# Powered telescopic camera column on a hand-pulled dolly

## Who needs it
Small studios, film schools and rental houses want shots from eye level to well above a crowd, without a crane and its crew. They work indoors on flat, dusty floors and do their own service with ordinary hand tools. It is a premium product. We expect to sell 25 a year.

## The lift
- Payload 60 kg, on a standard 100 mm half-ball bowl
- Travel 2.6 m
- Bowl no higher than 1.75 m when down, so that a head is rigged from the floor
- At least 0.75 m/s with full payload, with no visible jolt

## The small head supplied with it
- Remote pan and tilt for cameras up to 3 kg, at 30°/s or more
- Pan a full circle; tilt at least 40° up and 50° down
- Camera screw 1/4-20, with a locating pin 14 mm away

## Moving and setting up
- At most 650 mm wide and 1200 mm long, handle up
- One person steers it round a 1.2 m radius, measured at the middle of the rear axle
- Stands level on floors up to 10 mm uneven
- 88 kg with the small head and a camera

## Safety
- Does not tip at 10° of tilt with full payload, either rolling with the column down or set up at full height
- Holds its height when power fails
- If ropes, chains or belts carry the load, one breaking must not drop it
- Emergency stop within reach on the column

## Supply
- A separate controller case with foot pedal, not part of this job, gives 230 V, 1 kW and 24 V through a 2 m cable

## Who makes it
A small machining and welding shop. There is no budget for moulds or dies, and one fitter builds and adjusts each unit.

---

## What 60 kg at 4.2 m asks of the floor

I estimate 98 kg for the machine. With 60 kg at the bowl, 4222 mm up, and the small head still counted, the centre of mass lies at (60 × 4222 + 98 × 951) / 158 = 2190 mm. Standing at 10° needs 2190 × tan 10° = 386 mm from there to every tipping edge. That is a stance 770 mm wide, and the width limit is 650 mm. So the dolly must be narrow to roll and wide to work.

| Question | Chosen | Rejected | Why it loses |
|---|---|---|---|
| Stance | Narrow dolly, three stowed outriggers | Fixed wide dolly | 770 mm wide |
| Moving stages | Four of 650 mm | Three of 867 mm | Even with the bowl at 1.75 m, the guides end about 320 mm apart, against 350 |
| Stage order | All move together | One after another | A jolt at each handover |
| First-stage lift | Rope winch outside | Central screw | Fills the middle, where the camera cable hangs |

Three stages would save a tube and a quarter of the winch force. I take four for the lower bowl and the longer guiding.

## Five tubes and the 9.5 mm between them

The tubes are 150, 125, 100, 75 and 50 mm square with 3 mm walls, which leaves gaps of 9.5 mm. A flat sheave on a 7 mm wide bearing stands 8.3 mm off the wall, so it fits with 1.2 mm to spare.

Each of the first three moving stages carries two such sheaves. A pair of 3 mm ropes runs from the stage below, over them, to the stage above, so all four stages move alike. Thin return ropes pull stages 2 to 4 down if one drags.

Extrusions vary, so the acetal corner guides stand 1 mm clear of the tube. It runs on acetal set screws in them, adjusted to 0.03 mm a side. Over 350 mm that play lets the bowl move about 1.4 mm each way at full height. Felt wipers sweep dust off the tubes. The socket holes in the column's base are open to the floor and need plugs, which aren't in the model yet.

## A winch that pulls four times the payload

The first stage moves a quarter of the travel, so it carries the payload four times over. With the stages' own weights that is (4 × 63.7 + 3 × 3.2 + 2 × 4.6 + 5.9) × 9.81 = 2742 N, say 2.75 kN.

- **Force:** a 1 kW servo motor gives 3.2 N m. Through a 25:1 worm gearbox, a 30:65 spur pair and a 72 mm drum it pulls 3.2 × 25 × 0.79 × 2.17 × 0.97 / 0.036 = 3.7 kN. I estimate 3.2 kN needed with friction.
- **Speed:** 3000 rpm / 25 / 2.17 × π × 72 mm = 209 mm/s at the first stage, or 0.84 m/s at the bowl. With full payload that takes 3.2 kN × 0.209 m/s / 0.77 = 870 W at the motor's shaft, and its losses use up most of the rest of the supply's 1 kW. So the controller holds the first stage to 190 mm/s, which is 0.76 m/s at the bowl.
- **Ramp:** the moving masses and the rotor count as about 1.6 t at the first stage. Reaching 190 mm/s evenly in half a second would take 3.2 + 1.6 × 0.38 = 3.8 kN, or 940 W at the shaft. The controller takes 2 s: the acceleration rises to 0.19 m/s² in the first 0.2 s, then falls evenly to nothing. The force peaks at 3.2 + 1.6 × 0.19 = 3.5 kN while the stage is still slow, and the power stays within 1% of steady lifting.
- **Holding:** the load puts 2750 × 0.036 / (2.17 × 25) = 1.8 N m on the motor shaft. Its spring brake holds 3.2 N m.
- **Ropes:** two of 4 mm, 11 kN each, hold eight times the load together and four times alone. A rocking equaliser shares the pull. If one rope breaks, the equaliser lands on the stage's foot and the other rope holds.

The ropes enter the outer tube over a twin sheave, through a window 920 mm up. Dowels carry the winch's pull into the tube wall, and steel straps hold the plates against it.

## A dolly that grows legs

The frame is 740 × 280 mm, welded from 60 × 40 × 3 tube. Pneumatic tyres of 254 mm stand on a 490 mm track and a 700 mm wheelbase. A tiller and tie bar steer the front wheels ±35°. The front jacks pass through hollow kingpins, so they need no room of their own.

Two outriggers swing out between the wheels to feet at y = ±509 mm. A third slides 470 mm forward. With the rear jacks they leave 404 mm to the nearest tipping edge: atan(404 / 2190) = 10.5°.

The worst case for a side outrigger is all 1550 N on its foot. It overhangs its plate by 436 mm, so 676 N m / 3.57 cm³ = 189 MPa, which calls for S355. Its pivot is pulled with 1550 × 436 / 79 = 8.6 kN, 123 MPa in its 9.4 mm neck of 42CrMo4.

## Pan and tilt

The pan gearmotor gives 1.1 × 96/32 = 3.3 N m at 36°/s. The tilt worm gearmotor gives 1.4 × 64/20 = 4.5 N m at 37.5°/s. A 3 kg camera with its centre 43 mm above the tilt axis needs 1.3 N m at most. A bought fluid head, kept locked, levels the unit in the bowl.

## Materials and processes at 25 a year

| Pieces | Material | Process | What it asks of the shape |
|---|---|---|---|
| Column tubes | 6063-T6 | Sawn extrusion, jig drilled | Plugs cut to the measured batch |
| Feet, knuckles, winch plates | 6061-T6 | Milled from plate | Inside corners rounded for a cutter |
| Collars | 6061-T6 | Laser cut, then milled | Flat outline |
| Sheaves | 7075-T6 | Turned | All grooves of a sheave in one chucking |
| Drum, winch gears | 42CrMo4 | Turned, gears hobbed | Round blanks |
| Frame | S235 | Sawn or laser cut, welded | Threads cut after welding |
| Outrigger tubes | S355 | Sawn, drilled | Straight |
| Corner guides | Acetal | Milled | One L section per place |
| Covers | 5052 | Laser cut, bent or rolled | Constant 1.5 mm sheet |

I buy the motors, gearbox, bearings, ropes, jacks, tyres, index plungers, switches and slip ring.

## Cables through a moving column

The controller cable ends in a box in the frame's front well. Power and feedback cables loop from there to the motor. A coiled cable up the middle stretches from 1 m to 3.6 m, and a slip ring takes its lines through the pan axis. Slack-rope switches and the stop button cut the brake supply.

## Building it and getting back in

1. Weld and coat the frame; fit the connection box, then outriggers, steering, jacks and wheels.
2. Strap the bare winch and entry plates to the empty outer tube and ream the dowel holes through plate and wall together. Then fit out each tube. Start with the smallest and slide the next one over it, laying in its ropes and closing its foot.
3. Close the column with its base and bolt it to the deck.
4. Strap winch and entry sheave on over their dowels, and thread the winch ropes.
5. Tension the stage ropes from below, through the frame's floor. Set the guides through key holes in the tubes.
6. Wire and test, then fit bowl and heads.

Service repeats step 5 with hand tools. The side outriggers are swung out first to reach the rope adjusters.

## Check against the brief

| Target | Verdict |
|---|---|
| 60 kg at 0.75 m/s | To be tested: 0.76 m/s, if friction and the motor's losses keep within the supply's 1 kW; the winch could do 0.84 m/s |
| Travel 2.6 m | Met: 4 × 650 mm, with 4 mm to the buffers at each end of each stage |
| Bowl 1.75 m | Met: 1606 mm on the wheels, up to 1627 mm on the feet; its seat has the 50 mm radius of a 100 mm ball |
| No jolts | To be tested |
| Small head | Met with the camcorder it is laid out for: 36°/s, full circle, 47° up, 58° down; 1/4-20 screw with its pin 14 mm away |
| 650 × 1200 mm | Met: 570 × 1048 mm |
| 1.2 m radius | Met: 700 / tan 35° = 1.0 m |
| 10 mm uneven floor | Met: feet reach 21 mm below the tyres, 17 after preload |
| 88 kg | Missed: about 98 kg, of which the outriggers are 11, and the catch and longer outriggers come on top. The 10° needs those; will the buyer accept the weight? |
| 10° rolling, column down | Met by estimate: atan(245 / 920) = 15°, from half the track and a centre of mass about 920 mm up |
| 10° at full height | Missed by estimate: 10.5° if rigid, about 10.1° with the outriggers' give, and about 9.9° once the column bends too, some 13 mm at the bowl. The outriggers must grow, and a tilt test must prove them |
| Power failure | Met: the brake holds 3.2 N m against the load's 1.8 N m |
| One rope breaking | Winch ropes met for the steady load; the jolt, and the stage ropes, also paired, to be tested |
| Emergency stop | Met: 1.1 m up |
| 230 V, 1 kW | To be tested: at 0.76 m/s full payload takes 3.2 kN × 0.19 m/s / 0.77 = 790 W at the motor's shaft, and the 2 s ramp under 1% more; the motor's losses must keep within the 210 W left |
| No moulds or dies | Not shown for the column tubes: their five sections, with 3 mm walls and 5 mm corners, must be found in stock. The other made parts need none |
| Cost | Not costed |

Weak spots that I accept or must prove:

- The 10° needs the side feet screwed one turn past touching and the front foot two. If they only touch, I estimate 9°.
- Nothing stops an operator raising 60 kg with the outriggers stowed. At full height it would tip at about 4.6° on the jacks. Switches must bar lifting until all three outriggers are locked out, with their feet preloaded and the rear jacks down; the trip loads need tests.
- The gears, drum and equaliser pin have no second load path. A catch must grip the first stage when it falls too fast; its hold on the tube has to be worked out, and it adds weight.
- The return ropes suit a stage that drags. A top stage seized under 60 kg would put about 2.1 kN in its rope, too much for the 1 kN pulley and probably for the 1.5 mm rope itself. The other two return ropes pass the load on to the outer tube, so all three, with their end fittings, must be sized to hold that pull, and their pulleys twice as much, until the slack winch ropes are wound back in; whether they then fit between the tubes has to be worked out.
- Winch back, entry plate and outer tube are a matched set, so a spare must be reamed to its tube.

The model that follows has none of these changes yet. Its release waits for the longer outriggers and their switches, the base's plugs, the catch, the stronger return ropes and the buyer's answer.

design.py (build123d, millimetres) builds the pieces and their assembly, and ends with product, the parts list, where each made piece names the folder of its shop programs. Its other words: bodies: what moves as one, the first standing still; joins: how the copies of a body hold; joints: a tree, each at 0 in the pose drawn; stops: copies that meet at the end of a range; loops: pins that close a linkage; couples: gears, screws, belts and cables; rolls: how it runs on the floor; cables: drawn only; order: each copy with the way it comes from, and how far; show: about six seconds of the product at work; along: threaded on before the wire is fixed; carries: the load of its use; yearly: how many are made in a year; spec: the ratings, loads, sizes and flows of such a product; drives: what moves each axis; tools: tool points with their payload; tolerances: datums, sizes and fits that matter, by piece. Part 1 of 5:

FILE: design.py
"""Motorized telescopic camera column on a hand-steered dolly, with a pan and tilt head."""

from functools import cache
from math import acos, asin, atan2, cos, degrees, hypot, pi, radians, sin, sqrt, tan

from build123d import *


LEAD_IN = 0.5  # chamfer on seats, spigots and shaft ends
SLIP = 0.04  # taken off a shaft that slides into its bore
PRESS = 0.02  # taken off a bore that a pin or a bearing is pressed into
DOWEL_PLAY = 0.03  # added to the holes that a pair of bought dowels slides into
STRETCH = 0.975  # rubber is made so much smaller than what it grips
SHEET = 1.5  # covers and lids

# Dolly frame
AXLE_X, TRACK = 350, 490
FRAME_L, FRAME_W, FRAME_TOP = 740, 280, 160
RAIL_W, RAIL_H, RAIL_WALL, RAIL_R = 40, 60, 3, 4
FRAME_BOTTOM = FRAME_TOP - RAIL_H
DECK_L, DECK_W, DECK_T = 230, 250, 12
PAN_T, PAN_INSET = 2, 10
BEAM_W, BEAM_T = 48, 15
BEAM_TOP = FRAME_TOP + BEAM_T
BLOCK_AHEAD, BLOCK_BEHIND, BLOCK_W = 25, 65, 55
REAR_JACK, CLAMP_Y, CLAMP_GROOVE = (42, 34), 13, 16  # from the rear axle and the frame's side

# Wheels
TYRE_D, TYRE_W = 254, 80
AXLE_Z = TYRE_D / 2
RIM_D, RIM_LIP_D, RIM_HALF, RIM_WEB, RIM_BOLT_R = 100, 112, 26, 4, 36  # 4 inch rim
VALVE_R, VALVE_SLOT, VALVE_NOTCH = 38.5, 9, 6  # the tube's angled valve passes between the rim's halves
HUB_D, HUB_IN, HUB_OUT = 52, -26, 30
AXLE_D, COLLAR_D, CAP_T = 20, 26, 5

# Steering
KING_Y, KING_D, KING_THREAD, BUSH_D, BUSH_FLANGE = 178, 30, 26, 34, 2
KNUCKLE_R, KNUCKLE_LOW, KNUCKLE_NOSE = 23, -19, 37
KNUCKLE_HIGH = FRAME_TOP - BUSH_FLANGE - AXLE_Z
ARM_L, ARM_W, ARM_T, LINK_D, TIE_W, TIE_T = 115, 20, 16, 10, 30, 6
TIE_GAP, LINK_WASHER_T = 2, 1.5  # under the knuckles' arms; the link screws leave 0.7 of end play, for the plate's and the washer's tolerance
TIE_Z = AXLE_Z + KNUCKLE_HIGH - ARM_T - TIE_GAP - TIE_T
TILLER_L, TILLER_NOSE, TILLER_W, TILLER_T, PIVOT_D = 195, 26, 40, 22, 25
TILLER_Z = BEAM_TOP + BUSH_FLANGE
STEER, STEER_STOP = 35, (24, 20, 12)  # its lock, and the blocks that end it
HANDLE_L, HANDLE_D, HANDLE_WALL, HANDLE_LEAN, HANDLE_START, HANDLE_OVER = 625, 35, 2, 32, 45, 20
TONGUE_W, TONGUE_R, BAR_L, BAR_D, GRIP_L = 16, 12, 240, 25, 70
HANDLE_PLUG, HANDLE_PIN = 70, 35
HANDLE_SWING = 137  # from the bumper on the winch until the bar lies on the floor

# Jacks
JACK_D, JACK_PITCH, JACK_TOP, JACK_BOTTOM = 20, 2.5, 315, 40
KNOB_D, KNOB_H, KNOB_SCREW, RING_D, RING_H, PAD_H = 30, 45, 20, 38, 14, 22
FLUTES, FLUTE_D, FLUTE_R, FLUTE_L = 8, 8, 17.5, 20

# Outriggers, stowed under the floor pan: two swing out between the wheels, the third slides out ahead
PAN_Z = FRAME_BOTTOM - PAN_T
RIGGER_W, RIGGER_WALL, RIGGER_R, EDGE_BREAK = 35, 3, 4, 0.2
SHEATH_W, SHEATH_WALL, SHEATH_R, SHEATH_BEVEL, SHEATH_MOUTH, SHEATH_END = 40, 2, 3, 45, -330, FRAME_L / 2 - PAN_INSET  # the sleeve of the front one, and its ends in x
DRAW_OUT, DRAW_PIN_D, DRAW_PIN_L, DRAW_PIN_X, DRAW_SLOT_W = 470, 6, 40, SHEATH_END - 15, 8
SWING_X, SWING_Y, SWING_L, SWING_TAIL, SWING_OUT = 280, 50, 515, 18, 63  # the pivot, from there to the foot and to the tail, and the angle to the dolly's length
SWING_PIN_D, SWING_PIN_L, SWING_THREAD, SWING_PLAY, SWING_STOP = 16, 61, 12, 0.2, 38
SWING_PLATE_AHEAD, SWING_PLATE_BEHIND, SWING_PLATE_W, SWING_WINDOW = 62, 50, 100, 30
SHOE_W, SHOE_H, SHOE_Z, SHOE_THREAD, SHOE_NUT = 30, 60, 32, 16, 16  # the block at each end, which takes a foot
SOLE_D, SOLE_T, SOLE_TRAVEL = 40, 8, 45
INDEX_D, INDEX_STROKE, INDEX_THREAD, INDEX_PLAY, INDEX_X, WELD_NUT_H = 10, 12, 16, 0.5, -285, 13
SWING_TOE = degrees(asin((SWING_Y - (SHEATH_W + RIGGER_W) / 2) / (SWING_L - SHOE_W / 2)))  # stowed, its end lies against the sleeve
SWING = SWING_TOE + SWING_OUT

# Column: stage 0 stands still, stages 1 to 4 rise
SIDE = (150, 125, 100, 75, 50)
TOP = (1262, 1296, 1330, 1384, 1410)
GUIDING, MOVING = range(4), range(1, 5)
WALL, TUBE_R = 3, 5
GAP = (SIDE[0] - SIDE[1]) / 2 - WALL
STROKE, RUN_OUT = 650, 4  # each stage, 2.6 m in all; the controller's limits stand so far from the buffers
TRAVEL = STROKE + 2 * RUN_OUT
SLOW_ZONE = 70  # each limit switch trips so far before the buffers; stopping from full speed takes 48
TUBE_FIT = 0.3  # play of plugs and pockets, which are milled to the measured batch of extrusion
BASE_Z = FRAME_TOP + DECK_T
BASE_L, BASE_W, BASE_FLANGE, BASE_FLOOR, BASE_H, BASE_WALL, BASE_SPIGOT, BASE_DROP = 210, 230, 12, 6, 38, 9, 166, 12
BASE_BOLTS = (180, 180)
STRIP_L, STRIP_W, STRIP_T, STRIP_Z, STRIP_BOLTS, STRIP_SCREWS = 124, 16, 8, 14, (-52, 0, 52), (-26, 26)  # nut strips inside the outer tube
FOOT_FLANGE, FOOT_SPIGOT, FOOT_BORE, ROPE_WAY, ROPE_SLOT_W, SOCKET_WAY = 8, 14, 26, 6.5, 5.8, 15.5
FOOT_H = FOOT_FLANGE + FOOT_SPIGOT
BUFFER_D, BUFFER_H, BUFFER_OUT, LOWER_BUFFER_D = 8, 14, 4.5, 16
BASE_BUFFER_D, BASE_BUFFER_H, BASE_BUFFER_Y = 20, 28, 52
FOOT_Z = [BASE_Z + BASE_FLOOR + BASE_BUFFER_H + (k - 1) * (FOOT_H + BUFFER_H) for k in range(5)]
COLLAR_T, COLLAR_SCREW, WIPER_T, WIPER_W = 6, 5.3, 3, 3.5
TUBE_Z = [BASE_Z + BASE_FLOOR, *(z + FOOT_FLANGE for z in FOOT_Z[1:])]
TUBE_L = [top - COLLAR_T * (k < 4) - TUBE_Z[k] for k, top in enumerate(TOP)]
# The corner guides stand 1 clear of the tube that they guide, for the extrusions' tolerance; it runs on two acetal screws in each, which are set until it no longer rocks
GUIDE_LEG, GUIDE_ROOM, GUIDE_PLAY, GUIDE_SCREW, GUIDE_H = 19.5, 1, 0.03, 13.5, 30
SLIDER_D, SLIDER_L, KEY_HOLE = 8, 8, 5.2
TOP_GUIDE_DROP, TOP_SLIDER_DROP, FOOT_SLIDER_Z, SETTING_LIFT = 23, 9, 22, 550  # at this lift a key reaches the feet's sliders
STOP_W, STOP_T, STOP_H, STOP_PITCH = 10, 8, 36, 18
DOWEL_D, DOWEL_L = 5, 10  # in stop blocks and adapter legs
ROPE_D, ROPE_OUT = 3, 5  # stage ropes, and their distance from the inner tube
STUB_BASE, SHEAVE_LIP, SHEAVE_BEARING = 1.3, 0.8, {1: 6809, 2: 6809, 3: 6804}
STUB_SCREWS, STUB_PILOT = {6809: (14, 4, 4), 6804: (7, 3, 3)}, {6809: 16, 6804: 5.5}  # radius, count and size; diameter
SHEAVE_Z = {k: TOP[k] - COLLAR_T - GUIDE_H - 10 - SIDE[k + 1] / 2 for k in (1, 2, 3)}
# A return rope runs from the collar below stage k, under a sheave in its foot, to the foot above, and pulls that stage down
RETURNS = {1: (1, 25), 2: (-1, 0), 3: (1, 0)}  # the wall's side in x, and y
RETURN_ROPE, RETURN_OUT, RETURN_D, RETURN_Z, RETURN_SLOT, RETURN_SCREW = 1.5, 6.5, 26, 8, 10, 9
NOTCH_W, NOTCH_H = 14, 17  # in a tube's lower end
EQUALISER_Z, EQUALISER_H, EQUALISER_T, EQUALISER_HALF, EQUALISER_WING, EQUALISER_GAP, EQUALISER_ROCK = 11, 20, 8, 16, 25, 0.3, 14
EQUALISER_BORE, EQUALISER_SEAT, EQUALISER_DEPTH = 12, 11, 24
DRAG_AT = {0: (-37, 24), 3: (0, 6)}  # across the wall, and under the tube's end
LOW_SWITCH = (-30, FOOT_Z[1] + SLOW_ZONE + 6)  # x, z on the outer tube's far wall
HIGH_SWITCH, SWITCH_GAP, SWITCH_SLOT_W = (-30, 990), 2, 18  # y, z on its front wall
SLACK_SWITCH, SLACK_PITCH = (38, 732), 22  # y to each side, z
STOP_BUTTON, STOP_BOX, STOP_BOX_H, STOP_BOX_SCREW = (15, 1100), 64, 44, 22  # x, z on the far wall

# Winch; the drum's axis is the origin of its plates
DRUM_X, DRUM_Z, DRUM_PITCH_D, LINE_D, LINE_Y = -146, 632, 72, 4, 11.5
DRUM_NEAR, DRUM_FAR, DRUM_FLANGE_D, DRUM_BOLT_R = -34, 29, 88, 38
MODULE, WHEEL_TEETH, PINION_TEETH, GEAR_W, MESH_ANGLE = 2, 65, 30, 20, 15
MESH = MODULE * (WHEEL_TEETH + PINION_TEETH) / 2
PINION_AT = (-MESH * sin(radians(MESH_ANGLE)), -MESH * cos(radians(MESH_ANGLE)))
CASE_R, CASE_LOW, CASE_HALF, CHEEK_T, BACK_T = 70, -144, 52, 10, 15
CASE_BACK = -SIDE[0] / 2 - BACK_T - DRUM_X
CASE_SCREWS, CASE_DOWELS = (-134, -57, 60), (-112, 48)
CLIP_ROWS = ((-1, CASE_BACK - 14), (1, CASE_BACK - 14), (1, CASE_BACK - 34))  # side and x
CLIP_HEIGHTS, CLIP_REACH, CLIP_R = (25, -100), 9, 3.3
STRAP_T, UPPER_STRAP, LOWER_STRAP = 3, (42, 50, (-13, 7)), (-115, 25, (0,))  # height, width, screws
STRAP_GAP, STRAP_JACK = 1.5, 64  # two set screws in its back draw each strap tight
WORM_RATIO, WORM_OFFSET, GEARBOX_HALF, GEARBOX_BOLT_R, GEARBOX_SPIGOT, GEARBOX_DROP = 25, 40, 36, 37.5, 50, 64
MOTOR_W, MOTOR_L, BRAKE_L, ENCODER_L, MOTOR_BOLTS, MOTOR_PILOT, PLUG_L = 86, 84, 22, 18, 70.7, 80, 48  # flange: 100 pitch circle, 80 pilot
PLUG_AT = ((-18, 8), (10, -16))
ENTRY_Z, ENTRY_D, ENTRY_HALF, ENTRY_WINDOW = 920, 72, 17.5, (39, 60)  # 18 rope diameters
ENTRY_X = -SIDE[1] / 2 - ROPE_OUT - ENTRY_D / 2
ENTRY_BACK = -SIDE[0] / 2 - BACK_T - ENTRY_X
ENTRY_PLATE_H, ENTRY_STRAP, ENTRY_DOWELS = 100, -12, (76, 76)
LUG_Y, LUG_T, LUG_R, LUG_SCREW, HOOD_SCREW = 19, 14, 41, 22, 7
ROPE_LEAN = asin((DRUM_PITCH_D + ENTRY_D) / 2 / hypot(ENTRY_X - DRUM_X, ENTRY_Z - DRUM_Z)) - atan2(ENTRY_X - DRUM_X, ENTRY_Z - DRUM_Z)  # radians

# Connection box in the front well
BOX_X, BOX_L, BOX_W, POST_H = -222, 150, 160, 50
POSTS, BOARD_AT, BOARD_SIZE, BOARD_HOLES, BOARD_RISE = (126, 136), (-8, 30), (90, 64), (80, 54), 8
INLET, OUTLET = (-48, 28), (14, 28)  # y, z in the end walls
LID_GLANDS = ((56, -30, 16), (48, 4, 16), (36, -60, 12), (36, 60, 12), (10, 60, 12), (-16, 60, 12))
TERMINALS, TERMINAL_PITCH, EARTH, LID_EARTH = (-38, -25), 34, (-15, -64), (-40, -64)
PCB_T = 1.6
BOX_SOCKETS = {"controller": (-35, 0), "stop": (-2, -26), "slack": (12, -26), "brake": (25, -26), "encoder": (39, -13), "head": (39, 0), "low": (39, 12), "high": (25, 26)}  # on the board
HEAD_SOCKETS = {"supply": (-22, 0), "pan": (31, 6), "tilt": (31, -6), "antenna": (7, -33)}

# Bowl adapter
FLANGE_D, FLANGE_T, PLUG_H, PLUG_SCREW, SPIGOT_D, SPIGOT_H = 100, 22, 30, 13, 50, 32
ADAPTER_Z = TOP[4] + FLANGE_T
SOCKET_D, SOCKET_H, SOCKET_FLAT, SOCKET_SCREW = 84, 34, 36, 10
LEG_W, LEG_T, LEG_SCREW_Y, BOWL_FLAT = 36, 12, 9, 56
LEG_DOWEL_Y, SOCKET_DOWEL, BOWL_DOWEL = 13.5, 24, 5
BOWL_Z, BOWL_D, BOWL_RING, BOWL_SCREW = 1590, 118, 24, 15
BALL_R, BALL_RISE, BOWL_SKIN, BOWL_MOUTH, LEVEL = 50, 14, 6, 40, 15  # 100 mm ball

# Remote head; x runs along the tilt axis, the camera looks along -y
HEAD_Z, HEAD_TURN = 1690, -60
NECK_D, NECK_H, SOCKET_Z, SOCKET_TURN = 64, 23, 12, 100
FINE_MODULE, PAN_TEETH, PAN_PINION_TEETH, TILT_TEETH, TILT_PINION_TEETH = 1, 96, 32, 64, 20
PAN_MESH, TILT_MESH = FINE_MODULE * (PAN_TEETH + PAN_PINION_TEETH) / 2, FINE_MODULE * (TILT_TEETH + TILT_PINION_TEETH) / 2
PAN_GEAR_W, PAN_GEAR_BORE, PAN_BOLT_R, PAN_BEARING_Z = 8, 36, 25, 34
HOUSING_R, HOUSING_ROOM, HOUSING_LOW, HOUSING_HIGH, LOBE_X, LOBE_W = 57, 50.5, 21.5, 70, 86, 52
LID_SEAM, LID_H, LID_ROUND = 54, 17.5, 12
WEB_LOW, WEB_HIGH, MOTOR_SEAT, WELL_D, PAN_MOTOR_BOLTS = 33, 51, 37, 30, 17
HEAD_BOARD_D, HEAD_BOARD_R, HEAD_BOARD_RISE, LID_POST_H, LID_LIP = 96, 42, 6, 11, 1.5
SLIP_RING_D, SLIP_RING_L, SLIP_ROTOR_D, HOME_R = 12.5, 20, 8, 17
TOWER_X, TOWER_W, TOWER_WALL, TOWER_FLOOR = 46, 48, 6, 3
TOWER_T = LOBE_X - SHEET - TOWER_X
TOWER_SCREWS = [(x, y) for x in (56, 77) for y in (-17, 17)]
TILT_Z, NACELLE_R, NACELLE_L, NACELLE_NOSE = 155, 40, 118, 28
TILT_RANGE, TILT_FULL, TILT_STOP_R = (-47, 58), (-90, 90), 28  # up and down: with this camcorder, and with a short camera
TILT_LIP, TILT_BOSS, TILT_GEAR_AT, TILT_GEAR_W = 2, 22, 27, 7  # from the tower's inner face
TILT_MOTOR_SCREWS = [(-TILT_MESH + 9, -10), (-TILT_MESH + 9, 10), (-TILT_MESH - 22, -10), (-TILT_MESH - 22, 10)]
TILT_FLANGE_T, TILT_BOLT_R, CRADLE_T, CRADLE_W, CRADLE_LOW, SHELF_T, SHELF_SCREW_Z = 6, 15, 8, 70, -34, 10, 6
CRADLE_X = TOWER_X - 0.5 - TILT_FLANGE_T - CRADLE_T
CAMERA_X, CAMERA_SCREW_Y, CHANNEL, BALANCE = -16, -51, 3, 16
SLIDE_W, SLIDE_T, SLIDE_FRONT, SLIDE_REAR = 50, 8, -68, 60
CAMERA_PIN_Y = CAMERA_SCREW_Y + 14  # the video pin's standard place
GRIP_STRIP, GRIP_STRIP_X, GRIP_RECESS = (12, 110, 1), 15, 0.8
SLIDE_Z = TILT_Z + CRADLE_LOW + SHELF_T - CHANNEL

# Threads (pitch, clearance drill), screw heads (diameter, height, key) and bearings (bore, outside, width, inner ring)
PITCH = {3: 0.5, 4: 0.7, 5: 0.8, 6: 1, 8: 1.25, 10: 1.5, 12: 1.75, 16: 2, 20: 2.5}
CLEAR = {3: 3.4, 4: 4.5, 5: 5.5, 6: 6.6, 8: 9, 12: 13.5}
CAP_HEAD = {4: (7, 4, 3), 5: (8.5, 5, 4), 6: (10, 6, 5), 12: (18, 12, 10)}
BUTTON_HEAD = {3: (5.7, 1.65, 2), 4: (7.6, 2.2, 2.5), 6: (10.5, 3.3, 4), 8: (14, 4.4, 5)}
BEARING = {6004: (20, 42, 12, 27), 6204: (20, 47, 14, 28.1), 6809: (45, 58, 7, 49.1), 6804: (20, 32, 7, 23.8), 6805: (25, 37, 7, 28.8), 6802: (15, 24, 5, 17.9)}
DRILL_POINT = 0.3  # height of a 118 degree point, in diameters

# The way that a part's +z points
UP, DOWN, FRONT, REAR, NEAR, FAR = Rot(0, 0, 0), Rot(180, 0, 0), Rot(0, -90, 0), Rot(0, 90, 0), Rot(90, 0, 0), Rot(-90, 0, 0)
ON_BASE = (Align.CENTER, Align.CENTER, Align.MIN)
QUARTERS = [Rot(0, 0, a) for a in (0, 90, 180, 270)]
HALVES = QUARTERS[::2]
BOTH = (-1, 1)


# ---------------------------------------------------------------- features

def at(way, *points):
    return [Pos(*p) * way for p in points]


def within(frames, places):
    return [f * p for f in frames for p in places]


def bolt_circle(r, count, z, way=UP, start=0):
    return [Rot(0, 0, start + 360 * k / count) * Pos(r, 0, z) * way for k in range(count)]


def bolt_square(size, z, way=UP, centre=(0, 0)):
    return [Pos(centre[0] + a * size[0] / 2, centre[1] + b * size[1] / 2, z) * way for a in BOTH for b in BOTH]


def chamfered(corners):
    """The corners of an outline; a third figure is a chamfer there."""
    points = []
    for k, (x, y, *size) in enumerate(corners):
        for nx, ny, *_ in (corners[k - 1], corners[(k + 1) % len(corners)]) if size else ():
            share = size[0] / hypot(nx - x, ny - y)
            points.append((x + (nx - x) * share, y + (ny - y) * share))
        points += [] if size else [(x, y)]
    return points


def turned(*corners):
    """The half section (radius, height) of a round piece."""
    with BuildSketch(Plane.XZ) as section:
        Polygon(*chamfered(corners), align=None)
    return section.sketch


def bore_out(places, *steps):
    """Holes that go in along -z of each place; steps are (diameter, depth) from the mouth inward."""
    rim = [(0, 0, 0), *((d / 2, 0, -depth) for d, depth in steps), *([(0, 0, -steps[-1][1])] if steps[-1][0] else [])]
    tool = Solid.revolve(Face(Wire.make_polygon(rim)), 360, Axis.Z)
    with Locations(*places):
        add(tool, mode=Mode.SUBTRACT)


def drill(places, d, depth, blind=False):
    bore_out(places, (d, 0), (d, depth), *[(0, depth + DRILL_POINT * d)] * blind)


def seat(places, d, depth):
    bore_out(places, (d + 2 * LEAD_IN, 0), (d, LEAD_IN), (d, depth))


def tap(places, d, depth):
    """Blind tapped holes, drilled three pitches deeper."""
    core, floor = round(d - PITCH[d] + 0.01, 1), depth + 3 * PITCH[d]
    bore_out(places, (d, 0), (d, depth), (core, depth), (core, floor), (0, floor + DRILL_POINT * core))


def countersink(places, d, depth, below=0):
    """For ISO 10642 heads, flush or so far below the face."""
    mouth = 2.24 * d + 2 * below
    bore_out(places, (mouth, 0), (CLEAR[d], (mouth - CLEAR[d]) / 2), (CLEAR[d], depth))


def block(x, y, z, r=0, mode=Mode.ADD):
    """A block between these limits, its upright edges rounded."""
    with BuildSketch(Plane.XY.offset(z[0])) as plan:
        with Locations((sum(x) / 2, sum(y) / 2)):
            RectangleRounded(x[1] - x[0], y[1] - y[0], r) if r else Rectangle(x[1] - x[0], y[1] - y[0])
    extrude(plan.sketch, z[1] - z[0], mode=mode)


def square(side, z, r=0, mode=Mode.ADD):
    block((-side / 2, side / 2), (-side / 2, side / 2), z, r, mode)


def rod(place, d, length, mode=Mode.ADD):
    with Locations(place):
        Cylinder(d / 2, length, align=ON_BASE, mode=mode)


def hexagon(across, z, height, mode=Mode.ADD):
    with BuildSketch(Plane.XY.offset(z)) as plan:
        RegularPolygon(across / 2, 6, major_radius=False)
    extrude(plan.sketch, height, mode=mode)


def slot(start, end, width, z):
    """Cuts a round-ended slot between two points of the plan."""
    with BuildSketch(Plane.XY.offset(z[0])) as plan:
        SlotCenterPoint(((start[0] + end[0]) / 2, (start[1] + end[1]) / 2), end, width)
    extrude(plan.sketch, z[1] - z[0], mode=Mode.SUBTRACT)


def top_edges(piece, end=-1):
    return piece.faces().filter_by(Plane.XY).sort_by(Axis.Z)[end].outer_wire().edges()


def corners_near(sketch, *points):
    return [sketch.vertices().sort_by_distance((x, y, 0))[0] for x, y in points]


def spur_outline(module, count):
    """Involute teeth of 20 degrees with 0.06 module of backlash; a tooth stands on +x."""
    pitch, angle = module * count / 2, radians(20)
    base, tip, root = pitch * cos(angle), pitch + module, pitch - 1.25 * module
    low = max(base, pitch - 0.95 * module)

    def half(r):
        pressure = acos(base / r)
        return (pi / 2 - 0.06) / count + tan(angle) - angle - tan(pressure) + pressure

    def point(r, a):
        return Vector(r * cos(a), r * sin(a))

    middle, heel = (low + tip) / 2 - 0.1 * module, min(half(low) + 0.27 * module / root, 0.9 * pi / count)
    edges = []
    for a in (2 * pi * k / count for k in range(count)):
        for s in BOTH:
            edges.append(Edge.make_three_point_arc(*(point(r, a + s * half(r)) for r in (low, middle, tip))))
            edges.append(Edge.make_three_point_arc(point(low, a + s * half(low)), point(root + 0.3 * (low - root), a + s * (0.7 * half(low) + 0.3 * heel)), point(root, a + s * heel)))
        edges.append(Edge.make_line(point(tip, a - half(tip)), point(tip, a + half(tip))))
        edges.append(Edge.make_line(point(root, a + heel), point(root, a + 2 * pi / count - heel)))
    return Face(Wire(edges))


def spur_teeth(module, count, low, high):
    extrude(Pos(0, 0, low) * spur_outline(module, count), high - low, dir=(0, 0, 1))


# ---------------------------------------------------------------- dolly frame

def frame_tube(length):
    """60 x 40 x 3 tube along x, mitred; the frame's inside is at +y."""
    with BuildPart() as tube:
        with BuildSketch(Plane.YZ):
            RectangleRounded(RAIL_W, RAIL_H, RAIL_R)
            RectangleRounded(RAIL_W - 2 * RAIL_WALL, RAIL_H - 2 * RAIL_WALL, RAIL_R - RAIL_WALL, mode=Mode.SUBTRACT)
        extrude(amount=length / 2, both=True)
        for s in BOTH:
            split(bisect_by=Plane((s * (length - RAIL_W) / 2, 0, 0), z_dir=(-s, -1, 0)))
    return tube.part


@cache
def make_side_rail():
    return frame_tube(FRAME_L)


@cache
def make_rear_tube():
    return frame_tube(FRAME_W)


@cache
def make_front_tube():
    with BuildPart() as tube:
        add(frame_tube(FRAME_W))
        drill(at(NEAR, (-INLET[0], -RAIL_W / 2, INLET[1] - RAIL_H / 2)), 16, RAIL_W)  # controller cable; vents the frame
    return tube.part


@cache
def make_deck():
    with BuildPart() as deck:
        block((-DECK_L / 2, DECK_L / 2), (-DECK_W / 2, DECK_W / 2), (0, DECK_T), 6)
        drill(at(UP, (0, 0, DECK_T)), BASE_SPIGOT + 0.5, DECK_T)
        drill(bolt_square(BASE_BOLTS, DECK_T), 12, DECK_T)
    return deck.part


@cache
def make_floor_pan():
    half_l, half_w = FRAME_L / 2 - PAN_INSET, FRAME_W / 2 - PAN_INSET
    with BuildPart() as pan:
        block((-half_l, half_l), (-half_w, half_w), (0, PAN_T), 6)
        drill(at(UP, (0, 0, PAN_T)), BASE_SPIGOT, PAN_T)  # reaches the rope adjusters
        drill(at(UP, (BOX_X + EARTH[0], EARTH[1], PAN_T)), CLEAR[4], PAN_T)  # earth bolt
        drill(bolt_square(POSTS, PAN_T, centre=(BOX_X, 0)), CLEAR[4], PAN_T)
        drill([Pos(SWING_X + x, s * (SWING_Y + y), PAN_T) for x, y in ((0, 0), INDEX_AT) for s in BOTH], SWING_WINDOW, PAN_T)  # outriggers' nuts and plungers
    return pan.part


@cache
def make_front_beam():
    with BuildPart() as beam:
        with BuildSketch():
            SlotCenterToCenter(2 * KING_Y, BEAM_W, rotation=90)
        extrude(amount=BEAM_T)
        drill(at(UP, (0, -KING_Y, BEAM_T), (0, KING_Y, BEAM_T)), KING_THREAD, BEAM_T)
        drill(at(UP, (0, 0, BEAM_T)), 16, BEAM_T)
    return beam.part


@cache
def make_steering_stop():
    with BuildPart() as stop:
        Box(*STEER_STOP, align=ON_BASE)
    return stop.part


@cache
def make_far_block():
    """Takes a plug-in axle and a jack; the origin is on the axle, at the frame's side."""
    low, high = FRAME_BOTTOM - AXLE_Z, BEAM_TOP - AXLE_Z
    with BuildPart() as piece:
        block((-BLOCK_AHEAD, BLOCK_BEHIND), (0, BLOCK_W), (low, high))
        seat(at(FAR, (0, BLOCK_W, 0)), AXLE_D, BLOCK_W)
        bore_out(at(DOWN, (*REAR_JACK, low)), (21, 0), (21, 45), (JACK_D, 45.3), (JACK_D, high - low))
        bore_out(at(REAR, (BLOCK_BEHIND, CLAMP_Y, 0)), (9, 0), (9, 38), (8, 38.3), (8, BLOCK_BEHIND))
    return piece.part


@cache
def make_near_block():
    with BuildPart() as piece:
        add(make_far_block())
        mirror(about=Plane.XZ, mode=Mode.REPLACE)
    return piece.part


# ---------------------------------------------------------------- steering

KING_L = KNUCKLE_HIGH - KNUCKLE_LOW + 2 * BUSH_FLANGE + 0.2
KING_LOW, KING_NUT = FRAME_BOTTOM - FRAME_TOP, 30
KING_HEAD = -KING_LOW - KING_L


@cache
def make_kingpin():
    """Hollow, screwed up into the beam; a jack runs through it. The origin is its shoulder."""
    r, thread, low, c = (KING_D - SLIP) / 2, KING_THREAD / 2, KING_LOW, LEAD_IN
    with BuildPart() as pin:
        revolve(turned((JACK_D / 2, low), (22, low, c), (22, -KING_L, c), (r, -KING_L), (r, 0, c), (thread - 1, 0), (thread - 1, 3.15), (thread, 3.15),
                       (thread, BEAM_T, 1), (10.25, BEAM_T), (10.25, low + KING_NUT + 0.15), (JACK_D / 2, low + KING_NUT)))
        drill(bolt_circle(18, 2, low, DOWN), 4.2, KING_HEAD)  # pin spanner
    return pin.part


@cache
def make_far_knuckle():
    """The origin is on the kingpin at axle height."""
    with BuildPart() as knuckle:
        with BuildSketch(Plane.XY.offset(KNUCKLE_LOW)):
            Circle(KNUCKLE_R)
            with BuildLine():
                Polyline((KNUCKLE_R, 0), (KNUCKLE_R, 20), (15, KNUCKLE_NOSE), (-15, KNUCKLE_NOSE), (-KNUCKLE_R, 20), (-KNUCKLE_R, 0), close=True)
            make_face()
        extrude(amount=KNUCKLE_HIGH - KNUCKLE_LOW)
        with BuildSketch(Plane.XY.offset(KNUCKLE_HIGH - ARM_T)):
            with Locations((-ARM_L / 2, 0)):
                SlotCenterToCenter(ARM_L, ARM_W)
        extrude(amount=ARM_T)
        roots = knuckle.edges().filter_by(Axis.Z).filter_by(lambda e: abs(abs(e.center().Y) - ARM_W / 2) < 0.01 and -30 < e.center().X < -15)
        fillet(roots, 9)
        seat(at(DOWN, (0, 0, KNUCKLE_LOW)), BUSH_D, KNUCKLE_HIGH - KNUCKLE_LOW)
        seat(at(UP, (0, 0, KNUCKLE_HIGH)), BUSH_D, 1)
        drill(at(UP, (-ARM_L, 0, KNUCKLE_HIGH)), 8, ARM_T)
        drill(at(FAR, (0, KNUCKLE_NOSE, 0)), 16, KNUCKLE_NOSE)
    return knuckle.part


@cache
def make_near_knuckle():
    with BuildPart() as knuckle:
        add(make_far_knuckle())
        mirror(about=Plane.XZ, mode=Mode.REPLACE)
    return knuckle.part


@cache
def make_tie_bar():
    with BuildPart() as bar:
        with BuildSketch():
            SlotCenterToCenter(2 * KING_Y, TIE_W, rotation=90)
        extrude(amount=TIE_T)
        drill([Pos(0, y, TIE_T) for y in (-KING_Y, 0, KING_Y)], LINK_D, TIE_T)
    return bar.part


@cache
def make_tiller():
    """The origin is on its pivot; the fork at -x takes the handle."""
    half, nose, slot, mid = TILLER_W / 2, -TILLER_L - TILLER_NOSE, TONGUE_W / 2 + 0.05, TILLER_T / 2
    with BuildPart() as tiller:
        with BuildSketch() as plan:
            Circle(half)
            with Locations((nose / 2, 0)):
                Rectangle(-nose, TILLER_W)
            fillet(corners_near(plan, (nose, -half), (nose, half)), 4)
            with Locations((nose + 25, 0)):
                SlotCenterToCenter(70, 2 * slot, mode=Mode.SUBTRACT)
        extrude(amount=TILLER_T)
        seat(at(DOWN, (0, 0, 0)), PIVOT_D + 3, TILLER_T)
        drill(at(UP, (-ARM_L, 0, TILLER_T)), 16, TILLER_T)
        drill(at(NEAR, (-TILLER_L, -half, mid)), 8.2, half)
        drill(at(FAR, (-TILLER_L, half, mid)), 8, half)
    return tiller.part


@cache
def make_tiller_pivot():
    r, high, c = (PIVOT_D - SLIP) / 2, BUSH_FLANGE + TILLER_T + 0.2, LEAD_IN
    with BuildPart() as pin:
        revolve(turned((0, 0.5 - BEAM_T), (8, 0.5 - BEAM_T, 1), (8, -3.15), (7, -3.15), (7, 0), (r, 0, c), (r, high), (19.5, high), (19.5, high + 5, 1), (0, high + 5)))
        drill(bolt_circle(15.5, 2, high + 5), 4.2, 5)  # pin spanner
    return pin.part


@cache
def make_tiller_pin():
    """Screwed through the tiller, it reaches down into the tie bar."""
    low, c = TIE_Z - 2 - TILLER_Z - TILLER_T, LEAD_IN
    r, shank, shoulder = (LINK_D - 2 * SLIP) / 2, 6.75, low + TIE_T + 3
    with BuildPart() as pin:
        revolve(turned((0, low), (r, low, 1), (r, shoulder), (shank, shoulder, c), (shank, -TILLER_T - 1.25), (8, -TILLER_T), (8, -3.15), (shank, -3.15), (shank, 0),
                       (14, 0), (14, 5, c), (8, 5), (8, 28, 2), (0, 28)))
        drill(at(NEAR, (0, -8, 18)), 6.2, 16)  # tommy bar
    return pin.part


@cache
def make_handle_lug():
    """The origin is the handle's pivot; z runs up the handle."""
    plug, neck = HANDLE_D / 2 - HANDLE_WALL - 0.1, HANDLE_START - 15
    with BuildPart() as lug:
        revolve(turned((0, neck), (HANDLE_D / 2, neck), (HANDLE_D / 2, HANDLE_START), (plug, HANDLE_START), (plug, HANDLE_START + HANDLE_PLUG, 1), (0, HANDLE_START + HANDLE_PLUG)))
        with BuildSketch(Plane.XZ):
            Circle(TONGUE_R)
            Rectangle(2 * TONGUE_R, neck, align=(Align.CENTER, Align.MIN))
            split(bisect_by=Plane.YZ)
        revolve()
        for s in BOTH:
            block((-HANDLE_D, HANDLE_D), sorted((s * TONGUE_W / 2, s * HANDLE_D)), (-TONGUE_R, neck), mode=Mode.SUBTRACT)
        drill(at(NEAR, (0, -TONGUE_W / 2, 0)), 8.1, TONGUE_W)
        drill(at(NEAR, (0, -plug, HANDLE_START + HANDLE_PIN)), 6 - PRESS, 2 * plug)
    return lug.part


def round_tube(d, wall, low, high):
    with BuildPart() as tube:
        revolve(turned((d / 2 - wall, low), (d / 2, low), (d / 2, high), (d / 2 - wall, high)))
    return tube.part


@cache
def make_handle_tube():
    with BuildPart() as tube:
        add(round_tube(HANDLE_D, HANDLE_WALL, HANDLE_START, HANDLE_L + HANDLE_OVER))
        drill(at(NEAR, (0, -HANDLE_D / 2, HANDLE_L)), BAR_D, HANDLE_D)
        drill(at(NEAR, (0, -HANDLE_D / 2, HANDLE_START + HANDLE_PIN)), 6, HANDLE_D)
    return tube.part


@cache
def make_handle_bar():
    return round_tube(BAR_D, HANDLE_WALL, -BAR_L / 2, BAR_L / 2)


@cache
def make_grip():
    with BuildPart() as grip:
        revolve(turned((0, 0), (STRETCH * BAR_D / 2, 0), (STRETCH * BAR_D / 2, -GRIP_L), (15, -GRIP_L, 1), (15, 3, 2), (0, 3)))
    return grip.part


@cache
def make_tube_plug():
    with BuildPart() as plug:
        r = (HANDLE_D / 2 - HANDLE_WALL) / STRETCH
        revolve(turned((0, -6), (r, -6, 1), (r, 0), (HANDLE_D / 2, 0), (HANDLE_D / 2, 3, 1.5), (0, 3)))
    return plug.part


@cache
def make_clamp_lever():
    with BuildPart() as lever:
        revolve(turned((0, -TILLER_W), (4, -TILLER_W, 0.6), (4, 0), (7, 0), (7, 8), (9.5, 10), (9.5, 28, 3), (0, 28)))
        with BuildSketch(Plane.YZ):
            Polygon((-6, 14), (-6, 26), (-95, 42), (-97, 35), align=None)
        extrude(amount=5, both=True)
    return lever.part


def flanged_bush(bore, outside, length, flange):
    with BuildPart() as bush:
        revolve(turned((bore / 2, -length), (outside / 2, -length, LEAD_IN), (outside / 2, 0), (flange / 2, 0), (flange / 2, BUSH_FLANGE), (bore / 2, BUSH_FLANGE, LEAD_IN)))
    return bush.part


@cache
def make_king_bush():
    return flanged_bush(KING_D, BUSH_D, 11, 42)


@cache
def make_tiller_bush():
    return flanged_bush(PIVOT_D, PIVOT_D + 3, TILLER_T - 1, 35)


@cache
def make_link_screw():
    """Shoulder screw; the origin is the shoulder that seats."""
    with BuildPart() as screw:
        revolve(turned((0, -12), (4, -12, 0.6), (4, 0), (4.97, 0), (4.97, 8.2), (8, 8.2), (8, 15, 0.8), (0, 15)))
        hexagon(5, 11, 4, Mode.SUBTRACT)
    return screw.part


# ---------------------------------------------------------------- wheels; z points outward from the tyre's middle

def axle_seat():
    """The outer end of an axle's half section, from its collar on."""
    return (COLLAR_D / 2, HUB_IN, 0.3), (AXLE_D / 2, HUB_IN), (AXLE_D / 2, HUB_OUT - 0.2, LEAD_IN), (0, HUB_OUT - 0.2)


FRONT_ROOT = KING_Y + KNUCKLE_NOSE - TRACK / 2
REAR_ROOT = FRAME_W / 2 + BLOCK_W - TRACK / 2


@cache
def make_front_axle():
    z = FRONT_ROOT
    with BuildPart() as axle:
        revolve(turned((0, z - 19.5), (8, z - 19.5, 1.3), (8, z - 3.15), (6.6, z - 3.15), (6.6, z), (COLLAR_D / 2, z, 0.3), *axle_seat()))
        for s in BOTH:
            block(sorted((s * 11, s * 14)), (-10, 10), (z, HUB_IN), mode=Mode.SUBTRACT)  # spanner flats
        tap(at(UP, (0, 0, HUB_OUT - 0.2)), 6, 14)
    return axle.part


@cache
def make_rear_axle():
    z, r = REAR_ROOT, (AXLE_D - SLIP) / 2
    groove = z - BLOCK_W + CLAMP_Y
    with BuildPart() as axle:
        revolve(turned((0, z - 53), (r, z - 53, 1), (r, groove - 4.5), (CLAMP_GROOVE / 2, groove - 4.5), (CLAMP_GROOVE / 2, groove + 4.5), (r, groove + 4.5),
                       (r, z), (COLLAR_D / 2, z, LEAD_IN), *axle_seat()))
        tap(at(UP, (0, 0, HUB_OUT - 0.2)), 6, 14)
    return axle.part


@cache
def make_wheel_hub():
    _, outside, width, _ = BEARING[6004]
    r, seat_r, c = (HUB_D - 0.1) / 2, (outside - PRESS) / 2, LEAD_IN
    with BuildPart() as hub:
        revolve(turned((seat_r, HUB_IN, c), (r, HUB_IN, c), (r, -RIM_WEB - 9), (43, -RIM_WEB - 9, c), (43, -RIM_WEB, c), (r, -RIM_WEB), (r, HUB_OUT, 1),
                       (seat_r, HUB_OUT, c), (seat_r, HUB_OUT - width), (18.5, HUB_OUT - width), (18.5, HUB_IN + width), (seat_r, HUB_IN + width)))
        drill(bolt_circle(RIM_BOLT_R, 3, -RIM_WEB), 6, 9)
    return hub.part


@cache
def make_rim_half():
    r, lip, dish = RIM_D / 2, RIM_LIP_D / 2, RIM_D / 2 - 4
    with BuildPart() as rim:
        revolve(turned((HUB_D / 2, 0), (r, 0, LEAD_IN), (r, RIM_HALF), (lip, RIM_HALF, 1), (lip, RIM_HALF + 6, 1.5), (dish, RIM_HALF + 6, 4), (dish, RIM_WEB, 1.5), (HUB_D / 2, RIM_WEB, LEAD_IN)))
        drill(bolt_circle(RIM_BOLT_R, 3, RIM_WEB), CLEAR[6], RIM_WEB)
        slot((-VALVE_R, 0), (-lip, 0), VALVE_SLOT, (0, VALVE_NOTCH))  # through web and seat, for the valve
    return rim.part


@cache
def make_tyre():
    r, half, bead = TYRE_D / 2, TYRE_W / 2, RIM_LIP_D / 2 + 0.5
    with BuildPart() as tyre:
        with BuildSketch(Plane.XZ):
            with BuildLine():
                Polyline((bead, RIM_HALF), (STRETCH * RIM_D / 2, RIM_HALF), (STRETCH * RIM_D / 2, -RIM_HALF), (bead, -RIM_HALF))
                for s in BOTH:
                    ThreePointArc((bead, s * RIM_HALF), (87, s * half), (r - 9, s * 27))
                ThreePointArc((r - 9, -27), (r, 0), (r - 9, 27))
            make_face()
            with Locations(*[(r - z * z / 84, z) for z in (-22, -13.5, -4.5, 4.5, 13.5, 22)]):
                Rectangle(6, 2.5, mode=Mode.SUBTRACT)  # tread ribs
        revolve()
    return tyre.part


@cache
def make_tyre_valve():
    """The inner tube's angled stem, with its cap."""
    with BuildPart() as valve:
        rod(Pos(-STRETCH * RIM_D / 2, 0, 0) * REAR, 7, STRETCH * RIM_D / 2 - VALVE_R)
        rod(Pos(-VALVE_R, 0, -3.8), 7.6, 24)
        rod(Pos(-VALVE_R, 0, 20), 8.4, 8)
    return valve.part


@cache
def make_wheel_spacer():
    return round_tube(25, 2, HUB_IN + BEARING[6004][2], HUB_OUT - BEARING[6004][2])


@cache
def make_axle_cap():
    with BuildPart() as cap:
        revolve(turned((0, 0), (COLLAR_D / 2, 0), (COLLAR_D / 2, 1), (17, 1), (17, CAP_T, 1), (0, CAP_T)))
        countersink(at(UP, (0, 0, CAP_T)), 6, CAP_T)
    return cap.part


STAR_STUD = 68


@cache
def make_star_knob():
    """The origin is the tip of its M8 stud."""
    with BuildPart() as knob:
        revolve(turned((0, 0), (4, 0, 0.6), (4, STAR_STUD), (8, STAR_STUD), (8, STAR_STUD + 9), (17, STAR_STUD + 11), (17, STAR_STUD + 22, 2), (0, STAR_STUD + 22)))
        drill(bolt_circle(20, 7, STAR_STUD + 22), 11, 14)
    return knob.part


# ---------------------------------------------------------------- jacks

PAD_SOLE = 7
JACK_ROD, JACK_NECK = JACK_TOP - JACK_BOTTOM - PAD_SOLE, PAD_H + 2 - PAD_SOLE


def thrust_point(z, play=0):
    """The half section of a jack's end, which turns in its pad."""
    return (0, z), (3, z), (7.5 + play, z + 2), (7.5 + play, z + 8 + play), (5.5 + play, z + 8 + play)


@cache
def make_jack_screw():
    """The origin is its top, where a 10 mm key goes in."""
    neck = JACK_NECK - JACK_ROD
    with BuildPart() as screw:
        revolve(turned(*thrust_point(-JACK_ROD), (5.5, neck), (JACK_D / 2, neck, 1), (JACK_D / 2, 0, 1), (0, 0)))
        hexagon(10, -12, 12, Mode.SUBTRACT)
    return screw.part


KNOB_FLUTES = bolt_circle(FLUTE_R, FLUTES, KNOB_H, start=180 / FLUTES)


@cache
def make_jack_knob():
    r = KNOB_D / 2
    with BuildPart() as knob:
        revolve(turned((JACK_D / 2, 0), (12, 0), (r, 16), (r, KNOB_H - 6), (12, KNOB_H), (JACK_D / 2, KNOB_H)))
        drill(KNOB_FLUTES, FLUTE_D, FLUTE_L)
        drill(at(REAR, (r, 0, KNOB_SCREW)), 5, r)
    return knob.part


@cache
def make_lock_ring():
    with BuildPart() as ring:
        revolve(turned((JACK_D / 2, 0), (RING_D / 2, 0, 1.5), (RING_D / 2, RING_H, 1.5), (JACK_D / 2, RING_H)))
    return ring.part


@cache
def make_jack_pad():
    with BuildPart() as pad:
        revolve(turned((0, 0), (22, 0, 1), (22, 6), (14, 14), (14, PAD_H, 1), (5.55, PAD_H), *thrust_point(PAD_SOLE, 0.05)[::-1]))
    return pad.part


# ---------------------------------------------------------------- outriggers

# An index pin stands halfway through the swing, so that it shuts its outrigger in at either end: against the sleeve, or against the stop
INDEX_R, INDEX_TURN = ((RIGGER_W + INDEX_D) / 2 + INDEX_PLAY) / sin(radians(SWING / 2)), radians(SWING_OUT - SWING / 2)
INDEX_AT = (-INDEX_R * cos(INDEX_TURN), INDEX_R * sin(INDEX_TURN))
SWING_SHANK = RIGGER_W - 0.5
DRAW_SLOT = [(x, 0) for inset in [(DRAW_SLOT_W - DRAW_PIN_D) / 2] for x in (DRAW_PIN_X - DRAW_OUT + inset, DRAW_PIN_X - inset)]


def square_tube(side, wall, r, start, end, bevel=0):
    """Along x, with the edges of both cuts broken; a bevel cuts its start back below."""
    with BuildPart() as tube:
        with BuildSketch(Plane.YZ.offset(start - side)):
            RectangleRounded(side, side, r)
            RectangleRounded(side - 2 * wall, side - 2 * wall, r - wall, mode=Mode.SUBTRACT)
        extrude(amount=end - start + side)
        split(bisect_by=Plane((start, 0, 0), z_dir=(cos(radians(bevel)), 0, sin(radians(bevel)))))
        cuts = tube.faces().sort_by(Axis.X)
        fillet(cuts[0].edges() + cuts[-1].edges(), EDGE_BREAK)
    return tube.part


@cache
def make_outrigger_sleeve():
    """Its top reaches under the front tube."""
    half = SHEATH_W / 2
    with BuildPart() as sleeve:
        add(square_tube(SHEATH_W, SHEATH_WALL, SHEATH_R, SHEATH_MOUTH, SHEATH_END, SHEATH_BEVEL))
        slot(*DRAW_SLOT, DRAW_SLOT_W, (-half, SHEATH_WALL - half))
        drill(at(FAR, (INDEX_X, half, 0)), INDEX_D + 2 * INDEX_PLAY, SHEATH_WALL)
    return sleeve.part


@cache
def make_front_outrigger():
    half = RIGGER_W / 2
    with BuildPart() as tube:
        add(square_tube(RIGGER_W, RIGGER_WALL, RIGGER_R, SHEATH_MOUTH + SHOE_W / 2, SHEATH_END))
        drill([Pos(INDEX_X + x, half, 0) * FAR for x in (0, DRAW_OUT)], INDEX_D + 2 * INDEX_PLAY, RIGGER_WALL)
        drill(at(UP, (DRAW_PIN_X, 0, half)), DRAW_PIN_D - PRESS, RIGGER_W)
    return tube.part


@cache
def make_side_outrigger():
    """The origin is on its pivot; the foot is at -x."""
    with BuildPart() as tube:
        add(square_tube(RIGGER_W, RIGGER_WALL, RIGGER_R, SHOE_W / 2 - SWING_L, SWING_TAIL))
        drill(at(UP, (0, 0, RIGGER_W / 2)), SWING_PIN_D, RIGGER_W)
    return tube.part


@cache
def make_outrigger_plate():
    """The origin is on the pivot. A loaded outrigger bears on its outer edge, under the side rail, and pulls the pivot down."""
    inner = SHEATH_W / 2 - SWING_Y
    with BuildPart() as plate:
        block((-SWING_PLATE_AHEAD, SWING_PLATE_BEHIND), (inner, inner + SWING_PLATE_W), (-DECK_T / 2, DECK_T / 2), 6)
        drill(at(UP, (0, 0, DECK_T / 2)), SWING_THREAD, DECK_T)
        drill(at(UP, (*INDEX_AT, DECK_T / 2)), INDEX_THREAD, DECK_T)
    return plate.part

@cache
def make_outrigger_pivot():
    """Screwed up into the plate until the outrigger just swings, and locked by a nut. The origin is the face that carries the outrigger."""
    r, thread, relief, c = (SWING_PIN_D - SWING_PLAY) / 2, SWING_THREAD / 2, SWING_SHANK + 3.15, LEAD_IN
    with BuildPart() as pin:
        revolve(turned((0, -5), (17, -5, 1), (17, 0), (r, 0), (r, SWING_SHANK, c), (thread - 1.3, SWING_SHANK), (thread - 1.3, relief), (thread, relief),
                       (thread, SWING_PIN_L, 1.2), (0, SWING_PIN_L)))
        drill(bolt_circle(12.5, 2, -5, DOWN), 4.2, 5)  # pin spanner
    return pin.part


@cache
def make_outrigger_block():
    with BuildPart() as shoe:
        square(SHOE_W, (0, SHOE_H))
        bore_out(at(UP, (0, 0, SHOE_H)), (17, 0), (17, SHOE_H - SHOE_NUT - 0.3), (SHOE_THREAD, SHOE_H - SHOE_NUT), (SHOE_THREAD, SHOE_H))
    return shoe.part


@cache
def make_outrigger_foot():
    """Stowed, its sole is drawn tight against the block; an 8 mm key goes in from above."""
    with BuildPart() as foot:
        revolve(turned((0, -SOLE_T), (SOLE_D / 2, -SOLE_T, 1), (SOLE_D / 2, 0, 3), (SHOE_THREAD / 2, 0), (SHOE_THREAD / 2, SHOE_H, 1), (0, SHOE_H)))
        hexagon(8, SHOE_H - 10, 10, Mode.SUBTRACT)
    return foot.part


@cache
def make_index_plunger():
    """The origin is the face that seats."""
    with BuildPart() as body:
        revolve(turned((0, -DECK_T), (INDEX_THREAD / 2, -DECK_T, 1), (INDEX_THREAD / 2, 26), (0, 26)))
        hexagon(19, 0, 8)
        bore_out(at(DOWN, (0, 0, -DECK_T)), (INDEX_D, 0), (INDEX_D, DECK_T + INDEX_STROKE), (6, DECK_T + INDEX_STROKE), (6, DECK_T + 26))
    return body.part


@cache
def make_index_pin():
    r, stem, tip = (INDEX_D - SLIP) / 2, (6 - SLIP) / 2, -DECK_T - INDEX_STROKE
    with BuildPart() as pin:
        revolve(turned((0, tip), (r, tip, 1), (r, 0), (stem, 0), (stem, 26), (9, 26), (9, 36), (14, 39), (14, 46, 2), (0, 46)))
    return pin.part


# ---------------------------------------------------------------- connection box; the origin is the middle of its underside

BOX_H = SHEET + POST_H


def channel_section(width, height, t, r, plane):
    """A bent U that stands on the plane's x axis."""
    with BuildSketch(plane) as section:
        with Locations((0, height)):
            RectangleRounded(width, 2 * height, r + t)
            RectangleRounded(width - 2 * t, 2 * (height - t), r, mode=Mode.SUBTRACT)
            Rectangle(width, height, align=(Align.CENTER, Align.MIN), mode=Mode.SUBTRACT)
    return section.sketch


BOX_NOTCH = 2 * SHEET
TERMINAL_STUDS = [(TERMINALS[0] + s * TERMINAL_PITCH / 2, TERMINALS[1]) for s in BOTH]


@cache
def make_box_tray():
    with BuildPart() as tray:
        extrude(channel_section(BOX_L, BOX_H, SHEET, SHEET, Plane.XZ), BOX_W / 2 - BOX_NOTCH, both=True)
        extrude(channel_section(BOX_W, BOX_H, SHEET, SHEET, Plane.YZ), BOX_L / 2 - BOX_NOTCH, both=True)
        drill(bolt_square(POSTS, SHEET), CLEAR[4], SHEET)
        drill(bolt_square(BOARD_HOLES, SHEET, centre=BOARD_AT), 4.2, SHEET)
        drill([Pos(x, y, SHEET) for x, y in TERMINAL_STUDS], 4, SHEET)
        drill(at(UP, (*EARTH, SHEET)), CLEAR[4], SHEET)
        drill(at(FRONT, (-BOX_L / 2, *INLET)), 16.2, SHEET)
        drill(at(REAR, (BOX_L / 2, *OUTLET)), 12.2, SHEET)
    return tray.part


@cache
def make_box_lid():
    with BuildPart() as lid:
        block((-BOX_L / 2, BOX_L / 2), (-BOX_W / 2, BOX_W / 2), (0, SHEET), 3)
        drill(bolt_square(POSTS, SHEET), CLEAR[4], SHEET)
        for x, y, d in LID_GLANDS:
            drill(at(UP, (x, y, SHEET)), d + 0.2, SHEET)
        drill(at(UP, (*LID_EARTH, SHEET)), 4, SHEET)
    return lid.part


@cache
def make_interface_board():
    with BuildPart() as board:
        block((-BOARD_SIZE[0] / 2, BOARD_SIZE[0] / 2), (-BOARD_SIZE[1] / 2, BOARD_SIZE[1] / 2), (0, PCB_T))
        drill(bolt_square(BOARD_HOLES, PCB_T), 3.2, PCB_T)
    return board.part


@cache
def make_stop_button():
    with BuildPart() as button:
        revolve(turned((0, -12), (11, -12), (11, 0), (14.5, 0), (14.5, 8), (10, 8), (10, 18), (20, 18), (20, 26, 4), (0, 30)))
    return button.part


STOP_BOX_SCREWS = [Pos(s * STOP_BOX_SCREW, s * STOP_BOX_SCREW, 6) for s in BOTH]


@cache
def make_stop_contacts():
    """The button's contacts in their box, which lies on the tube at z = 0; its gland points along y."""
    with BuildPart() as contacts:
        square(STOP_BOX, (0, STOP_BOX_H), 6)
        chamfer(top_edges(contacts), 2)
        rod(Pos(0, STOP_BOX / 2, STOP_BOX_H / 2) * FAR, 15, 16)
        drill(at(UP, (0, 0, STOP_BOX_H)), 22, 12)
        drill(STOP_BOX_SCREWS, CLEAR[4], 6)
        drill([p * DOWN for p in STOP_BOX_SCREWS], 8, STOP_BOX_H)
    return contacts.part


@cache
def make_terminal_block():
    with BuildPart() as terminals:
        block((-22, 22), (-10, 10), (0, 4))
        block((-11.5, 11.5), (-10, 10), (4, 18))
        drill([Pos(s * TERMINAL_PITCH / 2, 0, 4) for s in BOTH], CLEAR[4], 4)
    return terminals.part


@cache
def make_grommet():
    with BuildPart() as grommet:
        revolve(turned((5, -RAIL_WALL - 2), (9, -RAIL_WALL - 2, 0.9), (9, -RAIL_WALL), (8, -RAIL_WALL), (8, 0), (11, 0), (11, 3, 1.5), (5, 3)))
    return grommet.part


@cache
def make_controller_plug():
    with BuildPart() as plug:
        revolve(turned((0, 0), (8, 0), (8, 15), (14, 24), (14, 50), (17, 50), (17, 70, 1), (14, 70), (14, 58), (0, 58)))
    return plug.part


# ---------------------------------------------------------------- column

def on_walls(side, offsets, z, turns=QUARTERS):
    """Places on the walls of a square, facing out."""
    return within(turns, [Pos(side / 2, y, z) * REAR for y in offsets])


def rope_point(k, x_sign, y_sign):
    """Where a rope that lifts stage k runs: its dead leg at -x, its live leg at +x."""
    return x_sign * SIDE[k] / 2, y_sign * (SIDE[k] / 2 + ROPE_OUT)


def return_point(k, inward=0):
    """Where the return rope comes down to the sheave in foot k, or so much further in."""
    side, y = RETURNS[k]
    return side * (SIDE[k] / 2 + RETURN_OUT - inward), y


def return_block(k):
    """Under foot k; x points outward."""
    return Pos(*return_point(k, RETURN_D / 2)) * HALVES[RETURNS[k][0] < 0]


# Places on the tubes, in the product's frame
def on_guides(k, side, z):
    """On both legs of the four guides round tube k, at the faces of a square of this side."""
    y = SIDE[k] / 2 - GUIDE_SCREW
    return on_walls(side, (-y, y), z)


def top_guide_screws(k):
    return on_guides(k + 1, SIDE[k], TOP[k] - COLLAR_T - TOP_GUIDE_DROP)


def top_sliders(k, side):
    return on_guides(k + 1, side, TOP[k] - COLLAR_T - TOP_SLIDER_DROP)


def foot_sliders(k, side, lift=0):
    return on_guides(k, side, TUBE_Z[k] + FOOT_SLIDER_Z + lift)


def foot_screws(k, side):
    """They pass through a guide and the wall into the foot."""
    y = SIDE[k] / 2 - GUIDE_SCREW
    return on_walls(side, (-y, y), TUBE_Z[k] + FOOT_SPIGOT / 2, HALVES)


def stop_middle(k):
    return TUBE_Z[k + 1] + BUFFER_H + TRAVEL + STOP_H / 2


def side_wall_pairs(k, z, pitch):
    return [p for turn in QUARTERS[1::2] for s in BOTH for p in on_walls(SIDE[k], [0], z + s * pitch / 2, [turn])]


def on_side_walls(side, offsets, z):
    return on_walls(side, offsets, z, QUARTERS[1::2])


def stub_screws(k):
    return within(on_side_walls(SIDE[k], [0], SHEAVE_Z[k]), bolt_circle(*STUB_SCREWS[SHEAVE_BEARING[k]][:2], 0, start=180))


def drag_screw(k):
    across, drop = DRAG_AT[k]
    return on_walls(SIDE[k], [across], TOP[k] - COLLAR_T - drop, [HALVES[k > 0]])


def on_strips(side, offsets):
    return on_side_walls(side, offsets, TUBE_Z[0] + STRIP_Z)


def on_far_wall(x, z):
    return Pos(x, SIDE[0] / 2, z) * FAR


def on_front_wall(*points):
    return [Pos(-SIDE[0] / 2, y, z) * FRONT for y, z in points]


WALL_DOWELS = on_front_wall(*((0, DRUM_Z + z) for z in CASE_DOWELS), *((a * ENTRY_DOWELS[1] / 2, ENTRY_Z + b * ENTRY_DOWELS[0] / 2) for a in BOTH for b in BOTH))
PLUG_SCREWS = on_walls(SIDE[4], [0], TOP[4] - PLUG_SCREW)


def wall_slots(k):
    """Slots in the front and rear walls of tube k: side, y, the centres of their ends above the tube's lower end, width."""
    notch, high = (-NOTCH_W, NOTCH_H - NOTCH_W / 2), HIGH_SWITCH[1] - TRAVEL - TUBE_Z[1]
    slots = [(*RETURNS[k], notch, NOTCH_W)] if k in RETURNS else []
    if k == 1:  # for the equaliser's pin; the upper switch sees the long one near full height
        slots += [(-1, 0, notch, NOTCH_W), (-1, HIGH_SWITCH[0], (high, high + SLOW_ZONE), SWITCH_SLOT_W)]
    return slots
